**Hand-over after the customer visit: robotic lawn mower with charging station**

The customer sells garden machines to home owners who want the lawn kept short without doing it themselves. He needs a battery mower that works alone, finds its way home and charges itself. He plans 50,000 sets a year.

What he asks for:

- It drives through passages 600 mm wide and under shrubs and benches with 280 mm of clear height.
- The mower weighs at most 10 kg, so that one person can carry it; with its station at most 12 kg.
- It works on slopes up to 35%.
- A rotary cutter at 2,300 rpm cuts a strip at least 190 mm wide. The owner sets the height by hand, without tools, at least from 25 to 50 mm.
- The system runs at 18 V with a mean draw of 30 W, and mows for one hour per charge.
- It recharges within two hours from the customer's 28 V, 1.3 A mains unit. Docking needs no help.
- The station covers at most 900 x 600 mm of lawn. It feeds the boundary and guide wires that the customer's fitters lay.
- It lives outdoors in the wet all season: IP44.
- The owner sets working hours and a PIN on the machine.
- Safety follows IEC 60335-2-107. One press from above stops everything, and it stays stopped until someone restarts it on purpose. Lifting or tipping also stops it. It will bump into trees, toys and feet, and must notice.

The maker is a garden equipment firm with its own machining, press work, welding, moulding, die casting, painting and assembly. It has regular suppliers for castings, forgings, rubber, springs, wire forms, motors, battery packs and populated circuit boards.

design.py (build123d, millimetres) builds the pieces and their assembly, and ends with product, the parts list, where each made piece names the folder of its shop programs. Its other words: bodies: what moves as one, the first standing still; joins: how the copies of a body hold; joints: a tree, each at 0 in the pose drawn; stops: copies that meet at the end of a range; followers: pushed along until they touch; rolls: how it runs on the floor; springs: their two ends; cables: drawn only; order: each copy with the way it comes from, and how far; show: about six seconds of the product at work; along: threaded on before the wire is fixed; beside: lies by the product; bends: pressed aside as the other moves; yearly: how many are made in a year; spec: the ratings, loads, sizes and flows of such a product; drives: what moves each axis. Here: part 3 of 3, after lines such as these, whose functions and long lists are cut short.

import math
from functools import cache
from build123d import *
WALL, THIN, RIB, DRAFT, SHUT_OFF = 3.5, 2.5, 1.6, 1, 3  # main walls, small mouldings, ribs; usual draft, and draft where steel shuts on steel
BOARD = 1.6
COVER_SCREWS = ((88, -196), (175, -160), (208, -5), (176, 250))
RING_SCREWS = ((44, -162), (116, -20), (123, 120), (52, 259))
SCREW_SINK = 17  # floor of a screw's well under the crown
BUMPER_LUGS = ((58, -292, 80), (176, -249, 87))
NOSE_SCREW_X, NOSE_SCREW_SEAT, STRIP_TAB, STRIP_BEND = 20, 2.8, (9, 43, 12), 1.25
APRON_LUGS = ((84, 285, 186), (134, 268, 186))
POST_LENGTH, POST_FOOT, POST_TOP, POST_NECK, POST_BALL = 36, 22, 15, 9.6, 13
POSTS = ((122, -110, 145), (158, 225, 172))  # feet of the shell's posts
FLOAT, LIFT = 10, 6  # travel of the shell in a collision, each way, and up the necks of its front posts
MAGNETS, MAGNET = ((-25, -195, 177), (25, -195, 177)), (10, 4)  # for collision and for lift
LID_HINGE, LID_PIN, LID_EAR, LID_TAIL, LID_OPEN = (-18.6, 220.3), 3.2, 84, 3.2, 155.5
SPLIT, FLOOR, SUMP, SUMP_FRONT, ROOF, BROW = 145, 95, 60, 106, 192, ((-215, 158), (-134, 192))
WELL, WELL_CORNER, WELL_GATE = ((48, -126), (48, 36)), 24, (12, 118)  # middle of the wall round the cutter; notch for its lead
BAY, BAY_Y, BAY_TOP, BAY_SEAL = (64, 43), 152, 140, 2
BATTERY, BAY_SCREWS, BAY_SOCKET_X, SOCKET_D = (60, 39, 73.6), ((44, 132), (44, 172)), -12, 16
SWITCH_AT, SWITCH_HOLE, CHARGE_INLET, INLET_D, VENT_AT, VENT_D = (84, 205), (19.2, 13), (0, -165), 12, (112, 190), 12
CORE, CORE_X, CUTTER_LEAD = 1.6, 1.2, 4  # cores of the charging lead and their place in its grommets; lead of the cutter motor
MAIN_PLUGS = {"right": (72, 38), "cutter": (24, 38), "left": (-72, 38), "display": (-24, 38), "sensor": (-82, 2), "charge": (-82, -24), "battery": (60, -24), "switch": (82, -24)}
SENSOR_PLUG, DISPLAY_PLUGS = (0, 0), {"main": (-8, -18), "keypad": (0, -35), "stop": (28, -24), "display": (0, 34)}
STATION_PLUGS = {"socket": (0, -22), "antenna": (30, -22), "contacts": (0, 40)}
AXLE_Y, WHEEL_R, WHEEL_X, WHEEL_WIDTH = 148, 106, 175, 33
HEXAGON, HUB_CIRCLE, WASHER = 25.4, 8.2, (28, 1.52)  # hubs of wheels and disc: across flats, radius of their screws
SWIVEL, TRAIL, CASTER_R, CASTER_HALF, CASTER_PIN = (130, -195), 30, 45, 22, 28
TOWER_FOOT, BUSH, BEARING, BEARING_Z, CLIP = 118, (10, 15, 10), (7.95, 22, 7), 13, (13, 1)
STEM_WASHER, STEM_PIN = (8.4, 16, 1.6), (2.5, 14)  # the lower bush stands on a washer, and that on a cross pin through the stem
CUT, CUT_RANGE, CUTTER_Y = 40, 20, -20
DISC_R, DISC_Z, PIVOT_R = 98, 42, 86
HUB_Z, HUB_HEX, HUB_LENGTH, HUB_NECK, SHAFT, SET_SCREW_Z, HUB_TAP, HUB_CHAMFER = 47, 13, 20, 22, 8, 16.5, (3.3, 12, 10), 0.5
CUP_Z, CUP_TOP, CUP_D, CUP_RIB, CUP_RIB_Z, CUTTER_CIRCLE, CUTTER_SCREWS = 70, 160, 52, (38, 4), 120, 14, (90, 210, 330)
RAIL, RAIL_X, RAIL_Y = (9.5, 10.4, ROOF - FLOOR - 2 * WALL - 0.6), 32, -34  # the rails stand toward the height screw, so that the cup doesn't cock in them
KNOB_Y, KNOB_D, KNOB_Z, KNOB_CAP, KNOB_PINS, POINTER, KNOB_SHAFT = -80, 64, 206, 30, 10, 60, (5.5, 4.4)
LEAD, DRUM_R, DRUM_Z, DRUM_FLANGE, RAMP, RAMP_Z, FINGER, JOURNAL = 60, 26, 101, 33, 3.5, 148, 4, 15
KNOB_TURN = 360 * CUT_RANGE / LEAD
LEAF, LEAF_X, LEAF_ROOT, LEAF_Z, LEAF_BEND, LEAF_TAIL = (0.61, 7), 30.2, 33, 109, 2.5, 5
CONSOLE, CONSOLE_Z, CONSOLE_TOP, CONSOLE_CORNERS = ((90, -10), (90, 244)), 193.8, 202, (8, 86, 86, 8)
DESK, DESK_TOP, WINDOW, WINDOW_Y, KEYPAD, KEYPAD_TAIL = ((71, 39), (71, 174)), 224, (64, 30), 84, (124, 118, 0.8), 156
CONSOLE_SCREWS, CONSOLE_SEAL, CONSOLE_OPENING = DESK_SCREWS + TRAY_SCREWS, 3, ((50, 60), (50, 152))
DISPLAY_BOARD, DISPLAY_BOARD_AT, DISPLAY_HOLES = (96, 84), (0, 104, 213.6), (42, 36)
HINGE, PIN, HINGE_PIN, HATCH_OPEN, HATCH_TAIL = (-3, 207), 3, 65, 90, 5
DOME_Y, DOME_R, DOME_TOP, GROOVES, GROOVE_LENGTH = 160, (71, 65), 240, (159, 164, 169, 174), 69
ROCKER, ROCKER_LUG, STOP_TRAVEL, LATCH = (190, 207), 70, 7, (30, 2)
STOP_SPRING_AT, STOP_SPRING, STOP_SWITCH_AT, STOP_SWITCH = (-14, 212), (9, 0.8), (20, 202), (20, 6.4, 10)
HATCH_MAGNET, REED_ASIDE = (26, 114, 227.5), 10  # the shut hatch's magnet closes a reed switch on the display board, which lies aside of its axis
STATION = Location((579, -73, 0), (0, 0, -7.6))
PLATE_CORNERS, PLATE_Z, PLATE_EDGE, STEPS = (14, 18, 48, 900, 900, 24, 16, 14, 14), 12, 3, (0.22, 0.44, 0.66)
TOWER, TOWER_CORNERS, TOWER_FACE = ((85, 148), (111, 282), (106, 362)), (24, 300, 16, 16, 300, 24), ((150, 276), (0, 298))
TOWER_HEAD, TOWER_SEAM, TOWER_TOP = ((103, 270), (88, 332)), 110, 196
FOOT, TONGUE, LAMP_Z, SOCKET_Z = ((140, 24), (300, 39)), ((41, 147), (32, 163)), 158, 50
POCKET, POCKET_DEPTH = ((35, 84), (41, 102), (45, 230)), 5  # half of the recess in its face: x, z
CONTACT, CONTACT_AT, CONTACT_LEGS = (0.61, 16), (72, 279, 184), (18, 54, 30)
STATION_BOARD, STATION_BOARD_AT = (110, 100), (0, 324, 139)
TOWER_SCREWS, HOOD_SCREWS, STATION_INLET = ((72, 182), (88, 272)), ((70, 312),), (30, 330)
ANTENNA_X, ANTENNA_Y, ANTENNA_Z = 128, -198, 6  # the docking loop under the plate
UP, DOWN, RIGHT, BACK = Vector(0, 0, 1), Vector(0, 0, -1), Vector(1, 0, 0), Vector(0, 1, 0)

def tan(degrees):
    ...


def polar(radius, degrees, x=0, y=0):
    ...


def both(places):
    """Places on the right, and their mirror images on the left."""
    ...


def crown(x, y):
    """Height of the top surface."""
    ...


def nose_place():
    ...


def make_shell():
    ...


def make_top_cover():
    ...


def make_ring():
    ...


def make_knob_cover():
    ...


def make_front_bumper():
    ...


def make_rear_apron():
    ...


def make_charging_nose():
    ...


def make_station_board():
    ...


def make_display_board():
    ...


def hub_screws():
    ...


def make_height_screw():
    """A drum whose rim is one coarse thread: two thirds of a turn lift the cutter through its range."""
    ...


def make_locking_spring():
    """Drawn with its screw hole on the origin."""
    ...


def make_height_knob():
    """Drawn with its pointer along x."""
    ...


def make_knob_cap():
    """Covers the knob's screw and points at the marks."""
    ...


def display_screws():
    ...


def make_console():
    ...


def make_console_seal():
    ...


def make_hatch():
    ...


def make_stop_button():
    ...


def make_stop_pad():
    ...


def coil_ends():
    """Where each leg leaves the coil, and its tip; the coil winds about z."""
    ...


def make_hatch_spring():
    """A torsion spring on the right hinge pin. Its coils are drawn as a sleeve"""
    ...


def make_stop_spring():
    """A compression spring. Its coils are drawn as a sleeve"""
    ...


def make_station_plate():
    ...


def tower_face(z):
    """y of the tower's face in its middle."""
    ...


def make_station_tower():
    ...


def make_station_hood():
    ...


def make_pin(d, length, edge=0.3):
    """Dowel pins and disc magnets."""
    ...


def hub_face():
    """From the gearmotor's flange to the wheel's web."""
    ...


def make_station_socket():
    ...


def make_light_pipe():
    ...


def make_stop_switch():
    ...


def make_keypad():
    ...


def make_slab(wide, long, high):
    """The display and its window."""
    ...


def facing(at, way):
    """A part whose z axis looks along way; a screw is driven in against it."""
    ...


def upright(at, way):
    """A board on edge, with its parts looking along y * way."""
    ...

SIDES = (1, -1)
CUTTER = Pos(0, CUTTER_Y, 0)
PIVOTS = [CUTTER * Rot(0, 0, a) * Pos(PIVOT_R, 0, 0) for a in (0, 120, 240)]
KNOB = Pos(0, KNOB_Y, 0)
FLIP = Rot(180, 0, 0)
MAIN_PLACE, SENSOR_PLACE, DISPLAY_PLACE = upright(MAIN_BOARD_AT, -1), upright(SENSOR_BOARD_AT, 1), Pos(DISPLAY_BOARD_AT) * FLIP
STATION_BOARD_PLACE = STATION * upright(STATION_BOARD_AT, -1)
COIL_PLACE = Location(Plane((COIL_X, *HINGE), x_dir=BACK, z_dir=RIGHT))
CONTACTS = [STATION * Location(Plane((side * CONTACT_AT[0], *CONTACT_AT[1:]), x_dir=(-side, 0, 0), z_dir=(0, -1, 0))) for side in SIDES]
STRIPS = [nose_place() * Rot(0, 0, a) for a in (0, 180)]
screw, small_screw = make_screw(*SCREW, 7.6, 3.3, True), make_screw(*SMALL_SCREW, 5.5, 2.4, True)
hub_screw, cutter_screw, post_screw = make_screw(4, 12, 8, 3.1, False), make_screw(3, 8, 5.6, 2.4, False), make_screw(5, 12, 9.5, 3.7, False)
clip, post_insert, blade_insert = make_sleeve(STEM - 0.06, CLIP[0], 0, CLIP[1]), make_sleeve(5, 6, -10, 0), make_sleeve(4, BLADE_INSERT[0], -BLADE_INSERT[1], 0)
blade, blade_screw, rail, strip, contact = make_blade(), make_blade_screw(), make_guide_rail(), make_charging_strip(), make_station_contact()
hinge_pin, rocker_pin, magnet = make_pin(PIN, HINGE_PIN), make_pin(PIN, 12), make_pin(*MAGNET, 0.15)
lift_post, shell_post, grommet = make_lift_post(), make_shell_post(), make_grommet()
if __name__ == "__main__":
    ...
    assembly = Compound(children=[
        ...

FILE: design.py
        *[CUTTER * Pos(x, y, HUB_Z - THIN - WASHER[1]) * FLIP * hub_screw for x, y in hub_screws()],  # Disc screw, thread lock
        *[place * Pos(0, 0, DISC_Z) * FLIP * blade_insert for place in PIVOTS],  # Blade insert
        *[place * Pos(0, 0, DISC_Z) * FLIP * blade_screw for place in PIVOTS],  # Blade screw
        *[place * Pos(0, 0, CUT) * blade for place in PIVOTS],  # Blade
        *[Location(Plane((side * (RAIL_X + RAIL[0]), RAIL_Y, FLOOR + WALL + RAIL[2] / 2), x_dir=UP, z_dir=(-side, 0, 0))) * rail for side in SIDES],  # Guide rail
        KNOB * make_height_screw(),  # Height screw-1
        Pos(LEAF_X, KNOB_Y + LEAF_ROOT, LEAF_Z) * Rot(0, 0, -90) * make_locking_spring(),  # Locking spring-1
        Pos(LEAF_X, KNOB_Y + LEAF_ROOT, LEAF_Z + LEAF[0]) * small_screw,  # Locking spring screw-1
        KNOB * Rot(0, 0, POINTER) * make_height_knob(),  # Height knob-1
        KNOB * Pos(0, 0, KNOB_Z + THIN) * screw,  # Knob screw-1
        KNOB * Rot(0, 0, POINTER) * make_knob_cap(),  # Knob cap-1
        # console
        Pos() * make_console(),  # Console-1
        Pos(0, 0, ROOF) * make_console_seal(),  # Console seal-1
        *[Pos(x, y, ROOF - WALL) * FLIP * screw for x, y in both(CONSOLE_SCREWS)],  # Console screw
        DISPLAY_PLACE * make_display_board(),  # Display board-1
        *[Pos(x, y, DISPLAY_BOARD_AT[2] - BOARD) * FLIP * small_screw for x, y in display_screws()],  # Display board screw
        Pos(0, WINDOW_Y, DISPLAY_BOARD_AT[2]) * make_slab(WINDOW[0] + 8, WINDOW[1] + 8, 7),  # Display-1
        Pos(0, 0, DESK_TOP) * make_keypad(),  # Keypad-1
        Pos(0, WINDOW_Y, DESK_TOP + KEYPAD[2]) * make_slab(WINDOW[0] + 8, WINDOW[1] + 8, 0.5),  # Display window-1
        Pos() * make_hatch(),  # Hatch-1
        *[facing((side * (CONSOLE[0][0] - 0.5 - HINGE_PIN), *HINGE), RIGHT * side) * hinge_pin for side in SIDES],  # Hinge pin
        COIL_PLACE * make_hatch_spring(),  # Hatch spring-1
        Pos() * make_stop_button(),  # Stop button-1
        Pos() * make_stop_pad(),  # Stop pad-1
        *[facing((side * (ROCKER_LUG - 6.5), *ROCKER), RIGHT * side) * rocker_pin for side in SIDES],  # Stop button pin
        Pos(*STOP_SPRING_AT, CONSOLE_TOP) * make_stop_spring(),  # Stop spring-1
        Pos(*STOP_SWITCH_AT, CONSOLE_TOP) * make_stop_switch(),  # Stop switch-1
        Pos(*STOP_SWITCH_AT, CONSOLE_TOP + STOP_SWITCH[2] - 3) * make_pin(3.5, 5.5),  # Stop switch plunger-1
        # floating shell
        *[Pos(at) * lift_post for at in both(POSTS[:1])],  # Lift post
        *[Pos(at) * shell_post for at in both(POSTS[1:])],  # Shell post
        *[Pos(at) * FLIP * post_insert for at in both(POSTS)],  # Post insert
        *[Pos(x, y, z - WALL) * FLIP * post_screw for x, y, z in both(POSTS)],  # Post screw, thread lock
        Pos() * make_shell(),  # Shell-1
        Pos() * make_top_cover(),  # Top cover-1
        Pos() * make_ring(),  # Ring-1
        Pos() * make_knob_cover(),  # Knob cover-1
        *[Pos(x, y, round(crown(x, y)) - SCREW_SINK - WALL) * FLIP * screw for x, y in both(COVER_SCREWS + RING_SCREWS)],  # Cover screw
        Pos() * make_front_bumper(),  # Front bumper-1
        *[Pos(at) * FLIP * screw for at in both(BUMPER_LUGS)],  # Bumper screw
        Pos() * make_rear_apron(),  # Rear apron-1
        *[Pos(at) * FLIP * screw for at in both(APRON_LUGS)],  # Apron screw
        nose_place() * make_charging_nose(),  # Charging nose-1
        *[place * strip for place in STRIPS],  # Charging strip
        *[place * Pos(NOSE_SCREW_X, 0, -NOSE_SCREW_SEAT) * FLIP * small_screw for place in STRIPS],  # Nose screw
        nose_place() * grommet,  # Charging lead grommet-2
        *[Pos(at) * magnet for at in (*MAGNETS, HATCH_MAGNET)],  # Sensor magnet
        # charging station
        STATION * make_station_plate(),  # Station plate-1
        STATION * make_station_tower(),  # Station tower-1
        STATION * make_station_hood(),  # Station hood-1
        STATION_BOARD_PLACE * make_station_board(),  # Station board-1
        *[place * contact for place in CONTACTS],  # Station contact
        *[place * Pos(0, 0, CONTACT[0]) * screw for place in CONTACTS],  # Contact screw
        *[STATION * Pos(x, y, PLATE_Z - WALL) * FLIP * screw for x, y in both(TOWER_SCREWS)],  # Tower screw
        *[STATION * Pos(x, y, TOWER_TOP - THIN) * FLIP * screw for x, y in both(HOOD_SCREWS)],  # Hood screw
        STATION * facing((0, tower_face(LAMP_Z) + POCKET_DEPTH - 0.2, LAMP_Z), -BACK) * make_light_pipe(),  # Light pipe-1
        STATION * facing((0, TOWER[2][1] - (SOCKET_Z - 10 - PLATE_Z) * tan(2), SOCKET_Z), BACK) * make_station_socket(),  # Station socket-1
    ])


# ---------------------------------------------------------------- product


def copies(piece, last, first=1):
    return [f"{piece}-{k}" for k in range(first, last + 1)]


def made(name, material, finish, **more):
    return {name: {"folder": name.lower().replace(" ", "_"), "material": material, "finish": finish, **more}}


def locked(use):
    return f"{use} screw, thread lock"


def tapped(d, pitch, places, z0, z1):
    return [{"male": False, "d": d, "pitch": pitch, "from": [x, y, z0], "to": [x, y, z1]} for x, y in places]


def xyz(place, *point):
    return [round(v, 2) for v in (place * Pos(*point)).position]


def way(place, *direction):
    return [round(v, 4) for v in (place * Pos(*direction)).position - place.position]


def put(names, source=(0, 0, 1), travel=40):
    return {"put": [names] if isinstance(names, str) else names, "from": list(source), "travel": travel}


def group(name, first, *steps):
    return {"group": name, "steps": [{"put": [first] if isinstance(first, str) else first}, *steps]}


def hinge(name, on, moves, at, axis, **more):
    return {"name": name, "type": "hinge", "on": on, "moves": moves, "at": list(at), "axis": list(axis), **more}


def cable(d, finish, *points, place=Pos()):
    """A lead through points on the chassis; a point may name another body before its coordinates. It runs straight out of each end."""
    stops = [(p[0], p[1:]) if isinstance(p[0], str) else ("chassis", p) for p in points]
    at = [Vector(xyz(place, *p)) for _, p in stops]
    legs = [(b - a).normalized() for a, b in zip(at, at[1:])]
    ways = [legs[0], legs[0], *((a + b).normalized() for a, b in zip(legs[1:-2], legs[2:-1])), legs[-1], legs[-1]]
    return {"d": d, "finish": finish, "through": [[body, list(p), [round(v, 3) for v in w]] for (body, _), p, w in zip(stops, at, ways)]}


def plug(place, at, aside=0):
    """The last two points of a lead that ends in a board's plug."""
    return [tuple(xyz(place, at[0] + aside, at[1], BOARD + z)) for z in (10, 0.5)]


DARK, LIGHT, BLACK, ORANGE, SLATE = "#56595c plastic", "#a9aeb8 plastic", "#26282b plastic", "#f0482a plastic", "#6f7780 plastic"
PLUS, MINUS, LOOM = "red plastic", "black plastic", "grey plastic"
ABOVE, BELOW, FRONT, REAR = (0, 0, 1), (0, 0, -1), (0, -1, 0), (0, 1, 0)
HANDS = (("right", 1, 1), ("left", -1, 2))
ALL_POSTS = copies("Lift post", 2) + copies("Shell post", 2)
WHEEL_MOTOR = "brushless geared motor 42 mm, 18 V 12 W, with Hall encoder, three-stage gear 169:1, 4.5 N m peak, sealed hexagon output"
CUTTER_MOTOR = "brushless motor 42 x 62, 18 V 40 W, 2300 rpm, with Hall encoder and sealed bearings"
MICROSWITCH = "sealed microswitch, normally closed, 30 V 2 A"

pieces = {
    **made("Shell", "ASA", DARK), **made("Top cover", "ASA", LIGHT), **made("Ring", "ASA", "#12c4dc plastic"),
    **made("Knob cover", "PC", "#3a3c42 clear plastic"), **made("Front bumper", "ASA", "#4c4f50 plastic"), **made("Rear apron", "ASA", "#3c3f43 plastic"),
    **made("Charging nose", "ASA", "#5d646c plastic"), **made("Charging strip", "phosphor bronze", "phosphor bronze"),
    **made("Lift post", "rubber EPDM", "black rubber"), **made("Shell post", "rubber EPDM", "black rubber"),
    **made("Lower chassis", "PP-GF30", BLACK), **made("Upper chassis", "PP-GF30", BLACK), **made("Battery cover", "ASA", BLACK), **made("Battery seal", "foam", "black foam"),
    **made("Main board", "FR4", "green"), **made("Sensor board", "FR4", "green"), **made("Display board", "FR4", "green"), **made("Station board", "FR4", "green"),
    **made("Wheel", "PP-GF30", BLACK), **made("Tyre", "TPE", "black rubber"), **made("Hub cap", "ASA", "#e6e2cc plastic"),
    **made("Hub washer", "stainless steel 304", "stainless steel"), **made("Motor gasket", "rubber EPDM", "black rubber"),
    **made("Caster wheel half", "ASA", BLACK), **made("Caster stem", "stainless steel 304", "stainless steel"),
    **made("Motor cup", "PP-GF30", BLACK), **made("Guide rail", "acetal (POM)", "white plastic"), **made("Height screw", "acetal (POM)", "white plastic"),
    **made("Locking spring", "stainless spring steel 301", "stainless steel", flexible=True), **made("Height knob", "ASA", BLACK), **made("Knob cap", "ASA", ORANGE),
    **made("Guard", "PP-GF30", BLACK), **made("Blade disc", "PA6-GF30", BLACK), **made("Blade", "spring steel", "steel"),
    **made("Disc hub", "aluminium 6061-T6", "aluminium", threads=tapped(4, 0.7, hub_screws(), 0, HUB_TAP[2])
           + [{"male": False, "d": 4, "pitch": 0.7, "from": [-HUB_NECK / 2, 0, SET_SCREW_Z], "to": [-SHAFT / 2 + 0.6, 0, SET_SCREW_Z]}]),
    **made("Console", "ASA", "#33373c plastic"), **made("Console seal", "foam", "black foam"), **made("Hatch", "ASA", "#4a4f57 plastic"),
    **made("Stop button", "ASA", "#4a4f57 plastic"), **made("Stop pad", "ASA", ORANGE),
    **made("Hatch spring", "stainless spring steel 301", "stainless steel"), **made("Stop spring", "stainless spring steel 301", "stainless steel"),
    **made("Station plate", "PP", "#87909b plastic"), **made("Station tower", "ASA", "#555c64 plastic"), **made("Station hood", "ASA", SLATE),
    **made("Station contact", "phosphor bronze", "phosphor bronze", flexible=True),
    **{f"{use} screw": {"bought": "TAPPING 4x14"} for use in ("Rim", "Battery cover", "Wheel motor", "Guard", "Knob", "Console", "Cover", "Bumper", "Apron", "Contact", "Tower", "Hood")},
    **{f"{use} screw": {"bought": "TAPPING 2.9x9.5"} for use in ("Locking spring", "Display board", "Nose")},
    **{locked(use): {"bought": size} for use, size in (("Wheel", "ISO7045 M4x12"), ("Disc", "ISO7045 M4x12"), ("Cutter motor", "ISO7045 M3x8"), ("Post", "ISO7045 M5x12"), ("Set", "ISO4026 M4x6"))},
    "Post insert": {"bought": "INSERT M5x10"}, "Blade insert": {"bought": "INSERT M4x6"},
    **{name: {"bought": f"knurled pin {PIN} x {length}, knurl 3.2 at one end", "material": "stainless steel 304", "finish": "stainless steel", "grams": grams}
       for name, length, grams in (("Hinge pin", HINGE_PIN, 3.6), ("Stop button pin", 12, 0.7))},
    "Sensor magnet": {"bought": "MAGNET 10x4"},
    **{f"Caster bearing {ring} ring": {"bought": "sealed ball bearing 608-5/16 2RS", "material": "steel", "finish": "steel", "grams": grams} for ring, grams in (("outer", 9), ("inner", 3))},
    "Blade screw": {"bought": "shoulder screw M4, shoulder 5.4 x 2, with thread lock", "material": "steel", "finish": "zinc steel", "grams": 2,
                    "threads": [{"male": True, "d": 4, "pitch": 0.7, "from": [0, 0, 0], "to": [0, 0, -6]}]},
    "Stem bush": {"bought": "flanged polymer plain bearing 8 x 10 x 10", "material": "acetal (POM)", "finish": "grey plastic", "grams": 0.6},
    **{name: {"bought": "push-on retaining clip for a 5/16 in shaft, 13 outside", "material": "stainless steel 304", "finish": "stainless steel", "grams": 0.4} for name in ("Stem clip", "Axle clip")},
    "Stem washer": {"bought": "ISO7089 M8", "material": "stainless steel 304", "finish": "stainless steel"},
    "Stem pin": {"bought": f"spring pin ISO 8752 {STEM_PIN[0]} x {STEM_PIN[1]}, stainless", "material": "stainless spring steel 301", "finish": "stainless steel", "grams": 0.3},
    "Wheel motor": {"bought": WHEEL_MOTOR, "material": "steel", "finish": "zinc steel", "grams": 530},
    "Wheel motor output": {"bought": WHEEL_MOTOR, "material": "steel", "finish": "steel", "grams": 70, "threads": tapped(4, 0.7, hub_screws(), hub_face(), hub_face() - 11)},
    "Cutter motor": {"bought": CUTTER_MOTOR, "material": "steel", "finish": "zinc steel", "grams": 370,
                     "threads": tapped(3, 0.5, [polar(CUTTER_CIRCLE, a) for a in CUTTER_SCREWS], 0, 7)},
    "Cutter motor shaft": {"bought": CUTTER_MOTOR, "material": "steel", "finish": "steel", "grams": 30},
    "Battery": {"bought": "lithium-ion battery pack 18 V 2.1 Ah, five 18650 cells, with protection board, thermistor and 3-pole plug", "finish": "blue plastic", "grams": 290},
    "Battery socket": {"bought": "snap-in panel socket, 3 poles, 30 V 10 A", "material": "PA6", "finish": BLACK, "grams": 6},
    "Main switch": {"bought": "sealed snap-in rocker switch 10 A", "material": "PA6", "finish": BLACK, "grams": 6},
    "Stop switch": {"bought": MICROSWITCH, "material": "PBT-GF30", "finish": BLACK, "grams": 2}, "Stop switch plunger": {"bought": MICROSWITCH, "material": "acetal (POM)", "finish": ORANGE, "grams": 0.1},
    "Keypad": {"bought": "self-adhesive membrane keypad, 15 keys, with flat tail", "material": "PET", "finish": "#3a3d42 plastic", "grams": 15},
    "Display": {"bought": "graphic LCD module 128 x 64, 3.3 V, with flat tail", "material": "glass", "finish": "#8fa08a plastic", "grams": 22},
    "Display window": {"bought": "self-adhesive polyester window", "material": "PET", "finish": "clear", "grams": 2},
    "Vent": {"bought": "snap-in membrane vent for a 12 mm hole", "material": "PA6", "finish": "grey plastic", "grams": 1},
    "Rim sealing cord": {"bought": "EPDM foam sealing cord 4 mm", "material": "foam", "finish": "grey foam", "grams": 9},
    "Well sealing cord": {"bought": "EPDM foam sealing cord 4 mm", "material": "foam", "finish": "grey foam", "grams": 3},
    "Charging lead grommet": {"bought": "split strain relief grommet for a 12 mm hole, two cores of 1.6", "material": "rubber EPDM", "finish": "black rubber", "grams": 1},
    "Cutter lead grommet": {"bought": "split slide-in grommet for a 12 mm notch, cable of 4", "material": "rubber EPDM", "finish": "black rubber", "grams": 2},
    "Light pipe": {"bought": "snap-in light pipe 5 mm", "material": "PC", "finish": "clear", "grams": 0.3},
    "Station socket": {"bought": "snap-in panel socket, 5 poles, 30 V 3 A", "material": "PA6", "finish": BLACK, "grams": 6},
}

bodies = {
    "chassis": [],
    "shell": ["Shell-1", "Top cover-1", "Ring-1", "Front bumper-1", "Rear apron-1", "Charging nose-1", *copies("Cover screw", 16), *copies("Bumper screw", 4),
              *copies("Apron screw", 4), *copies("Charging strip", 2), *copies("Nose screw", 2), *copies("Sensor magnet", 2), "Charging lead grommet-2"],
    "knob cover": ["Knob cover-1"], "hatch": ["Hatch-1", "Sensor magnet-3"], "stop button": ["Stop button-1", "Stop pad-1"], "stop plunger": ["Stop switch plunger-1"],
    "knob": ["Height screw-1", "Height knob-1", "Knob screw-1", "Knob cap-1"],
    "cutter": ["Motor cup-1", "Cutter motor-1", "Guard-1", *copies(locked("Cutter motor"), 3), *copies("Guard screw", 3)],
    "disc": ["Cutter motor shaft-1", "Disc hub-1", *copies(locked("Set"), 1), "Blade disc-1", "Hub washer-3", *copies(locked("Disc"), 3), *copies("Blade insert", 3), *copies("Blade screw", 3)],
    **{f"blade {k}": [f"Blade-{k}"] for k in (1, 2, 3)},
}
joins = [
    ["Vent-1", "Upper chassis-1", "snap"], ["Main switch-1", "Lower chassis-1", "snap"], ["Battery socket-1", "Lower chassis-1", "snap"],
    ["Charging lead grommet-1", "Lower chassis-1", "snap"], ["Charging lead grommet-2", "Shell-1", "snap"],
    ["Keypad-1", "Console-1", "glue"], ["Display window-1", "Keypad-1", "glue"], ["Display-1", "Display board-1", "glue"], ["Stop switch-1", "Console-1", "glue"],
    ["Stop pad-1", "Stop button-1", "weld"], ["Knob cap-1", "Height knob-1", "press"], ["Light pipe-1", "Station tower-1", "snap"], ["Station socket-1", "Station tower-1", "snap"],
    *([pin, "Console-1", "press"] for pin in copies("Hinge pin", 2) + copies("Stop button pin", 2)),
    *([magnet, "Shell-1", "glue"] for magnet in copies("Sensor magnet", 2)), ["Sensor magnet-3", "Hatch-1", "glue"],
    *(["Blade disc-1", insert, "overmould"] for insert in copies("Blade insert", 3)),
    *([bush, "Lower chassis-1", "press"] for bush in copies("Stem bush", 4)),
    *([post, f"Post insert-{k}", "overmould"] for k, post in enumerate(ALL_POSTS, 1)),
    *([post, "Shell-1", "snap"] for post in copies("Shell post", 2)),
]

joints = [
    hinge("knob", "chassis", "knob", (0, KNOB_Y, DRUM_Z), ABOVE, range=[-KNOB_TURN, KNOB_TURN], holds_by=["Locking spring-1", "Height screw-1"]),
    {"name": "height", "type": "slide", "on": "chassis", "moves": "cutter", "at": [0, RAIL_Y, CUP_RIB_Z], "axis": list(ABOVE), "range": [-CUT_RANGE, CUT_RANGE]},
    hinge("disc", "cutter", "disc", (0, CUTTER_Y, CUP_Z), ABOVE),
    *(hinge(f"blade {k}", "disc", f"blade {k}", xyz(place, 0, 0, CUT), ABOVE) for k, place in enumerate(PIVOTS, 1)),
    # the shell floats on four rubber posts, as far sideways as fore and aft; here it slides fore and aft, and its nose rises about the rear posts
    {"name": "float", "type": "turn-slide", "on": "chassis", "moves": "shell", "at": [0, POSTS[1][1], POSTS[1][2] + POST_LENGTH], "axis": list(REAR), "about": [-1, 0, 0],
     "range": {"slide": [-FLOAT, FLOAT], "turn": [0, round(math.degrees(LIFT / (POSTS[1][1] - POSTS[0][1])), 1)]}},
    hinge("knob cover", "shell", "knob cover", (0, *LID_HINGE), (-1, 0, 0), range=[0, LID_OPEN], holds_by="hand"),
    hinge("stop", "chassis", "stop button", (0, *ROCKER), (-1, 0, 0), range=[0, STOP_TRAVEL]),
    {"name": "stop switch", "type": "slide", "on": "chassis", "moves": "stop plunger", "at": [*STOP_SWITCH_AT, CONSOLE_TOP + STOP_SWITCH[2]], "axis": list(ABOVE), "range": [-2, 0]},
    hinge("hatch", "chassis", "hatch", (0, *HINGE), (1, 0, 0), range=[0, HATCH_OPEN], after={"stop": STOP_TRAVEL}, holds_by=["Stop button-1", "Hatch-1"]),
]
caster_steps, motor_steps, wheel_steps = [], [], []
for hand, side, k in HANDS:
    pair, outward, screws = (2 * k - 1, 2 * k), (side, 0, 0), (3 * k, 3 * k - 2)
    bodies[f"{hand} wheel"] = [f"{piece}-{k}" for piece in ("Wheel motor output", "Wheel", "Tyre", "Hub cap", "Hub washer")] + copies(locked("Wheel"), *screws)
    bodies[f"{hand} swivel"] = [*(f"{piece}-{k}" for piece in ("Caster stem", "Stem clip", "Stem washer", "Stem pin")), *(f"{piece}-{n}" for piece in ("Axle clip", "Caster bearing inner ring") for n in pair)]
    bodies[f"{hand} caster"] = [f"{piece}-{n}" for piece in ("Caster wheel half", "Caster bearing outer ring") for n in pair]
    joins += [[f"Tyre-{k}", f"Wheel-{k}", "overmould"], [f"Hub cap-{k}", f"Wheel-{k}", "snap"], [*(f"Caster wheel half-{n}" for n in pair), "weld"],
              *([f"Caster bearing outer ring-{n}", f"Caster wheel half-{n}", "press"] for n in pair),
              *([clip, f"Caster stem-{k}", "clamp"] for clip in (f"Stem clip-{k}", *(f"Axle clip-{n}" for n in pair))), [f"Stem pin-{k}", f"Caster stem-{k}", "press"]]
    joints += [hinge(f"{hand} wheel", "chassis", f"{hand} wheel", (side * WHEEL_X, AXLE_Y, WHEEL_R), (1, 0, 0)),
               hinge(f"{hand} swivel", "chassis", f"{hand} swivel", (side * SWIVEL[0], SWIVEL[1], TOWER_FOOT), ABOVE),
               hinge(f"{hand} caster", f"{hand} swivel", f"{hand} caster", (side * SWIVEL[0], SWIVEL[1] + TRAIL, CASTER_R), (1, 0, 0))]
    caster_steps += [
        group(f"{hand} caster wheel", f"Caster wheel half-{pair[0]}", put(f"Caster wheel half-{pair[1]}", (-1, 0, 0)),
              *(put([f"Caster bearing outer ring-{n}", f"Caster bearing inner ring-{n}"], (end, 0, 0), 15) for n, end in zip(pair, SIDES))),
        group(f"{hand} caster", f"Caster stem-{k}", put(f"Stem pin-{k}", (-1, 0, 0), 20), put(f"Axle clip-{pair[0]}", (-1, 0, 0), 55), put(f"@{hand} caster wheel", (-1, 0, 0), 60),
              put(f"Axle clip-{pair[1]}", (-1, 0, 0), 15), put(f"Stem washer-{k}", ABOVE, 45)),
        put(f"Stem bush-{pair[0]}", ABOVE, 15), put(f"Stem bush-{pair[1]}", BELOW, 15), put(f"@{hand} caster", BELOW, 70), put(f"Stem clip-{k}", ABOVE, 15)]
    motor_steps += [put(f"Motor gasket-{k}", outward, 20), put([f"Wheel motor-{k}", f"Wheel motor output-{k}"], outward, 110), put(copies("Wheel motor screw", *screws), outward, 25)]
    wheel_steps += [group(f"{hand} wheel", f"Wheel-{k}", put(f"Tyre-{k}", outward, 40)), put(f"@{hand} wheel", outward, 40), put(f"Hub washer-{k}", outward, 30),
                    put(copies(locked("Wheel"), *screws), outward, 35), put(f"Hub cap-{k}", outward, 35)]

STATION_FRONT, STATION_REAR, NOSE_UP, NOSE_DOWN = way(STATION, *FRONT), way(STATION, *REAR), way(nose_place(), *ABOVE), way(nose_place(), *BELOW)
order = [
    {"put": ["Lower chassis-1"]},
    *(group(f"post {k}", f"Post insert-{k}", put(post)) for k, post in enumerate(ALL_POSTS, 1)),
    put("@post 1"), put("@post 2"), put(copies(locked("Post"), 2), BELOW),
    *caster_steps,
    put(["Main switch-1", "Charging lead grommet-1"], BELOW), put("Battery socket-1", BELOW, 100),
    *motor_steps,
    put("Height screw-1", ABOVE, 60), put("Locking spring-1", ABOVE, 110), put("Locking spring screw-1", ABOVE, 110), put(copies("Guide rail", 2), ABOVE, 60),
    group("cutter", "Motor cup-1", put(["Cutter motor-1", "Cutter motor shaft-1"], ABOVE, 120), put(copies(locked("Cutter motor"), 3), BELOW, 25)),
    put("@cutter", ABOVE, 150), put(["Rim sealing cord-1", "Well sealing cord-1"], ABOVE, 120), put("Cutter lead grommet-1", ABOVE, 60),
    put(["Main board-1", "Sensor board-1"], ABOVE, 90),
    group("display", "Display board-1", put("Display-1")),
    group("stop button", "Stop button-1", put("Stop pad-1")),
    group("hatch", "Hatch-1", put("Sensor magnet-3", BELOW, 15)),
    group("console", "Console-1", put("@display", BELOW), put(copies("Display board screw", 4), BELOW), put("Keypad-1"), put("Display window-1"),
          put(["Stop switch-1", "Stop switch plunger-1"]), put("Stop spring-1"), put("Hatch spring-1"), put("@hatch"),
          *(put(f"Hinge pin-{k}", (side, 0, 0), HINGE_PIN + 5) for _, side, k in HANDS), put("@stop button"), *(put(f"Stop button pin-{k}", (side, 0, 0), 30) for _, side, k in HANDS)),
    group("upper chassis", "Upper chassis-1", put("Vent-1"), put("@post 3"), put("@post 4"), put(copies(locked("Post"), 4, 3), BELOW, 45), put("Console seal-1"),
          put("@console"), put(copies("Console screw", 6), BELOW, 60)),
    put("@upper chassis", ABOVE, 115), put(copies("Rim screw", 14), ABOVE, 60),
    put("Battery-1", BELOW, 95), group("battery cover", "Battery cover-1", put("Battery seal-1")), put("@battery cover", BELOW, 15), put(copies("Battery cover screw", 4), BELOW, 20),
    put("Disc hub-1", BELOW, 30), put(copies(locked("Set"), 1), (-1, 0, 0), 25), put("Guard-1", BELOW, 30), put(copies("Guard screw", 3), BELOW, 30),
    group("disc", copies("Blade insert", 3), put("Blade disc-1", ABOVE, 12), put(copies("Blade", 3), BELOW, 12), put(copies("Blade screw", 3), BELOW, 15)),
    put("@disc", BELOW, 20), put("Hub washer-3", BELOW, 15), put(copies(locked("Disc"), 3), BELOW, 20),
    *wheel_steps,
    put("Height knob-1"), put("Knob screw-1"), put("Knob cap-1"),
    group("shell", "Shell-1", put(copies("Sensor magnet", 2), BELOW, 15), put("Front bumper-1", FRONT, 60), put(copies("Bumper screw", 4), BELOW, 60),
          put("Charging lead grommet-2", NOSE_UP, 20), put(copies("Charging strip", 2), NOSE_UP, 20), put("Charging nose-1", NOSE_UP, 20),
          put(copies("Nose screw", 2), NOSE_DOWN, 30), put("Knob cover-1"), put("Ring-1"), put("Top cover-1"), put(copies("Cover screw", 16), BELOW, 25),
          put("Rear apron-1", BELOW, 60), put(copies("Apron screw", 4), BELOW, 160)),
    put("@shell", ABOVE, 220),
    group("tower", "Station tower-1", put("Station socket-1", STATION_REAR), put("Light pipe-1", STATION_FRONT), put(copies("Station contact", 2), STATION_FRONT),
          put(copies("Contact screw", 2), STATION_FRONT, 90), put("Station hood-1", ABOVE, 100), put(copies("Hood screw", 2), BELOW, 30)),
    group("station", "Station plate-1", put("Station board-1"), put("@tower", ABOVE, 190), put(copies("Tower screw", 4), BELOW, 25)),
    put("@station", ABOVE, 50),
]


# Rails
#   18 V, 4 A: battery -> socket in its bay -> main switch -> 5 A fuse -> battery plane of the main board -> three DRV8313 bridges, 2.5 A each
#   3.3 V, 0.3 A: step-down converter on the main board -> controller, Hall encoders, sensor board, display board
#   28 V, 1.3 A: mains unit, which limits the current and is not drawn -> station socket -> 3 A fuse -> contacts -> charging strips -> diode and charging switch -> battery
#   up to 15 V, 50 mA: charging strips -> diode -> Zener diode and resistor -> battery, which wakes a flat battery and the controller
# Drivers and inputs
#   wheel motors (1.2 A peak) and cutter motor (2.3 A peak): a bridge each; three phases and the Hall encoder in one loom; braked by shorting the phases
#   stop switch, normally closed, in series with the hatch's reed switch: display board -> ribbon -> RUN; when either opens the controller brakes, and a timing capacitor then resets all three bridges
#   collision and lift: a Hall sensor under each of the shell's magnets; boundary: two upright coils; all on the sensor board, by the sensor lead
#   timer: clock chip with a watch crystal on the display board, by the ribbon
#   tilt: accelerometer on the main board; battery thermistor: third core of the battery lead
#   keypad and display: flat tails to the display board; boundary wire, guide wire and docking loop: two DRV8871 on the station board, the last two through resistors
SOCKET_TOP, MOTOR_TOP, GATE_Z = BAY_TOP + 12, WHEEL_R + 18.5, WELL_GATE[1] - 7
STATION_PLACE = upright(STATION_BOARD_AT, -1)


def antenna_lead(side):
    """Half of the docking loop: from the board through the plate, and along the notches in its ribs."""
    x, y = STATION_INLET[0] + 1.6 * side, STATION_INLET[1]
    down = [*plug(STATION_PLACE, STATION_PLUGS["antenna"], 1.3 * side)[::-1], (x + 8, 304, 117 + 1.5 * side), (x + 24, 303, 100), (x + 20, 305, 72), (x, y - 2, 40), (x, y + 2, 15), (x, y - 9, ANTENNA_Z - 1)]
    under = [(side * 60 + 20, 298), (side * 116, 282), (side * ANTENNA_X, 255), (side * ANTENNA_X, 230), (side * ANTENNA_X, 0), (side * ANTENNA_X, -150), (side * ANTENNA_X, -178), (side * 108, ANTENNA_Y), (side * 90, ANTENNA_Y), (side * 20, ANTENNA_Y)]
    return down + [(*p, ANTENNA_Z) for p in under]


cables = [
    *(cable(d, finish, (BAY_SOCKET_X + x, BAY_Y, SOCKET_TOP), (BAY_SOCKET_X + x, BAY_Y, SOCKET_TOP + 2), (x - 4, 170, 160), (x + 6, 188, 138), (x + 36, 200, 110), (x + 56, 210, 96), *plug(MAIN_PLACE, MAIN_PLUGS["battery"], x))
      for d, finish, x in ((2.4, PLUS, 4), (1.2, "yellow plastic", 0), (2.4, MINUS, -4))),
    *(cable(2.4, PLUS, (SWITCH_AT[0] + 4 * side, SWITCH_AT[1], SUMP + 20), (SWITCH_AT[0] + 4 * side, SWITCH_AT[1], SUMP + 22), *plug(MAIN_PLACE, MAIN_PLUGS["switch"], 2 * side)) for side in SIDES),
    *(cable(5, LOOM, (side * 68, AXLE_Y, MOTOR_TOP), (side * 68, AXLE_Y, MOTOR_TOP + 6), (side * 70, 180, 154), *plug(MAIN_PLACE, MAIN_PLUGS[hand])) for hand, side, _ in HANDS),
    cable(CUTTER_LEAD, LOOM, ("cutter", 0, CUTTER_Y - 8, CUP_Z + WALL + 62), ("cutter", 0, CUTTER_Y - 8, CUP_Z + WALL + 64), ("cutter", 0, CUTTER_Y + 22, 151), (24, 22, 142), (34, 12, 122),
          (15, 9, GATE_Z), (0, 26, GATE_Z), (0, 36, GATE_Z), (0, 46, GATE_Z), (14, 90, 134), (24, 135, 166), (24, 195, 160), *plug(MAIN_PLACE, MAIN_PLUGS["cutter"])),
    *(cable(1.2, LOOM if k else PLUS, *plug(DISPLAY_PLACE, DISPLAY_PLUGS["main"], x)[::-1], (x - 14, 130, 178), (x - 24, 185, 158), *plug(MAIN_PLACE, MAIN_PLUGS["display"], x))
      for k, x in enumerate(1.27 * (core - 4.5) for core in range(10))),
    cable(4, LOOM, *plug(SENSOR_PLACE, SENSOR_PLUG)[::-1], (-34, -158, 126), (-62, -112, 122), (-72, -20, 120), (-84, 90, 128), (-88, 148, 136), (-84, 195, 124), *plug(MAIN_PLACE, MAIN_PLUGS["sensor"])),
    # the charging lead is soldered to the tabs of the strips
    *(cable(CORE, finish, *(("shell", *xyz(nose_place(), side * x, y, z)) for x, y, z in ((12, 0, 1.4), (12, 5, 1.4), (8, 13, 4), (2, 5, 6), (CORE_X, 0, 2), (CORE_X, 0, -8))),
            ("shell", side * CORE_X, -258, 120), (side * CORE_X, -232, 76), (side * CORE_X, -186, 68),
            *((side * CORE_X, CHARGE_INLET[1], z) for z in (86, 95, 104)), (-24 + 2 * side, -152, 114), (-64 + 2 * side, -112, 113), (-80 + 2 * side, -20, 113), (-96 + 2 * side, 90, 122), (-98 + 2 * side, 148, 134),
            (-90 + 2 * side, 196, 108), *plug(MAIN_PLACE, MAIN_PLUGS["charge"], 1.25 * side)) for side, finish in zip(SIDES, (PLUS, MINUS))),
    *(cable(1.2, finish, (STOP_SWITCH_AT[0] + 6 * side, STOP_SWITCH_AT[1], 197.5), (STOP_SWITCH_AT[0] + 6 * side, STOP_SWITCH_AT[1] - 8, 197.5), (27 + 2 * side, 146, 196),
            *plug(DISPLAY_PLACE, DISPLAY_PLUGS["stop"], 1.25 * side)) for side, finish in zip(SIDES, (PLUS, MINUS))),
    cable(0.3, "orange plastic", (0, KEYPAD_TAIL, DESK_TOP), (0, KEYPAD_TAIL, DESK_TOP - 6), (0, KEYPAD_TAIL - 8, 211), (0, KEYPAD_TAIL - 16, 211)),
    cable(0.3, "orange plastic", (0, 65, 215), (0, 61, 215), (0, 58, 213), (0, 61, 211), (0, 69, 211)),
    *(cable(1.4, finish, (2 * k, 347, SOCKET_Z), (2 * k, 342, SOCKET_Z), (2 * k, 316, 58), (2.5 * k, 305, 84), (2.5 * k, 305, 106), *plug(STATION_PLACE, STATION_PLUGS["socket"], 2.5 * k), place=STATION)
      for k, finish in enumerate((PLUS, MINUS, LOOM, LOOM, LOOM), -2)),
    *(cable(1.6, finish, (side * CONTACT_AT[0], 277.4, 178), (side * CONTACT_AT[0], 277.4, 174), (side * CONTACT_AT[0], 283.5, 168), (side * CONTACT_AT[0], 293, 168), (side * 58, 307, 170), (side * 12, 305, 178),
            *plug(STATION_PLACE, STATION_PLUGS["contacts"], 1.25 * side), place=STATION) for side, finish in zip(SIDES, (MINUS, PLUS))),
    cable(2.5, "green plastic", *(antenna_lead(1) + antenna_lead(-1)[::-1]), place=STATION),
]

product = {
    "name": "Robotic lawn mower with charging station",
    "yearly": 50000,
    "pieces": pieces,
    "bodies": bodies,
    "joins": joins,
    "joints": joints,
    "drives": [*({"joint": f"{hand} wheel", "by": [f"Wheel motor-{k}", f"Wheel motor output-{k}"], "rated": 2.4, "peak": 4.5, "speed": 205} for hand, _, k in HANDS),
               {"joint": "disc", "by": ["Cutter motor-1", "Cutter motor shaft-1"], "rated": 0.1, "peak": 0.16, "speed": 13800}],
    "followers": [{"joint": "height", "between": ["Motor cup-1", "Height screw-1"], "toward": -1},
                  {"joint": "stop switch", "between": ["Stop switch plunger-1", "Stop button-1"], "toward": 1}],
    "stops": [*({"joint": "knob", "at": end * KNOB_TURN, "between": ["Height screw-1", "Motor cup-1"]} for end in SIDES),
              {"joint": "stop", "at": STOP_TRAVEL, "between": ["Stop button-1", "Console-1"]}, {"joint": "hatch", "at": HATCH_OPEN, "between": ["Hatch-1", "Console-1"]},
              {"joint": "knob cover", "at": LID_OPEN, "between": ["Knob cover-1", "Hatch-1"]}],
    "bends": [["Locking spring-1", "Height screw-1"], *([post, "Shell-1"] for post in ALL_POSTS)],
    "springs": [{"copy": "Stop spring-1", "from": ["chassis", [*STOP_SPRING_AT, CONSOLE_TOP]], "to": ["stop button", [*STOP_SPRING_AT, DOME_TOP - THIN]]},
                {"copy": "Hatch spring-1", "from": ["chassis", xyz(COIL_PLACE, coil_ends()[1][1])], "to": ["hatch", xyz(COIL_PLACE, coil_ends()[0][1])]},
                *({"copy": post, "from": ["chassis", [x, y, z]], "to": ["shell", [x, y, z + POST_LENGTH]]} for post, (x, y, z) in zip(ALL_POSTS, both(POSTS)))],
    "rolls": {"along": list(FRONT), "wheels": [*([f"{hand} wheel", f"Tyre-{k}"] for hand, _, k in HANDS),
                                               *([f"{hand} caster", *copies("Caster wheel half", 2 * k, 2 * k - 1)] for hand, _, k in HANDS)]},
    "beside": ["Station plate-1"],
    "cables": cables,
    "order": order,
    "show": [{"move": {"knob cover": 120}, "seconds": 0.5}, {"move": {"knob": KNOB_TURN / 2}, "seconds": 0.5}, {"move": {"knob cover": 0, "stop": STOP_TRAVEL}, "seconds": 0.5},
             {"move": {"hatch": HATCH_OPEN}, "seconds": 0.6}, {"move": {"hatch": 0}, "seconds": 0.6}, {"move": {"stop": 0}, "seconds": 0.2},
             {"move": {"roll": 760, "disc": 2880}, "seconds": 2, "steady": True}, {"move": {"float.slide": FLOAT - 2}, "seconds": 0.2},
             {"move": {"roll": 380, "float.slide": 0, "disc": 4320}, "seconds": 1, "steady": True}],
    "spec": {"grams": 10800, "volts": 18, "watts": 30, "run_hours": 1, "ip": 44, "use": "outdoor, wet", "rpm": 2300},
}
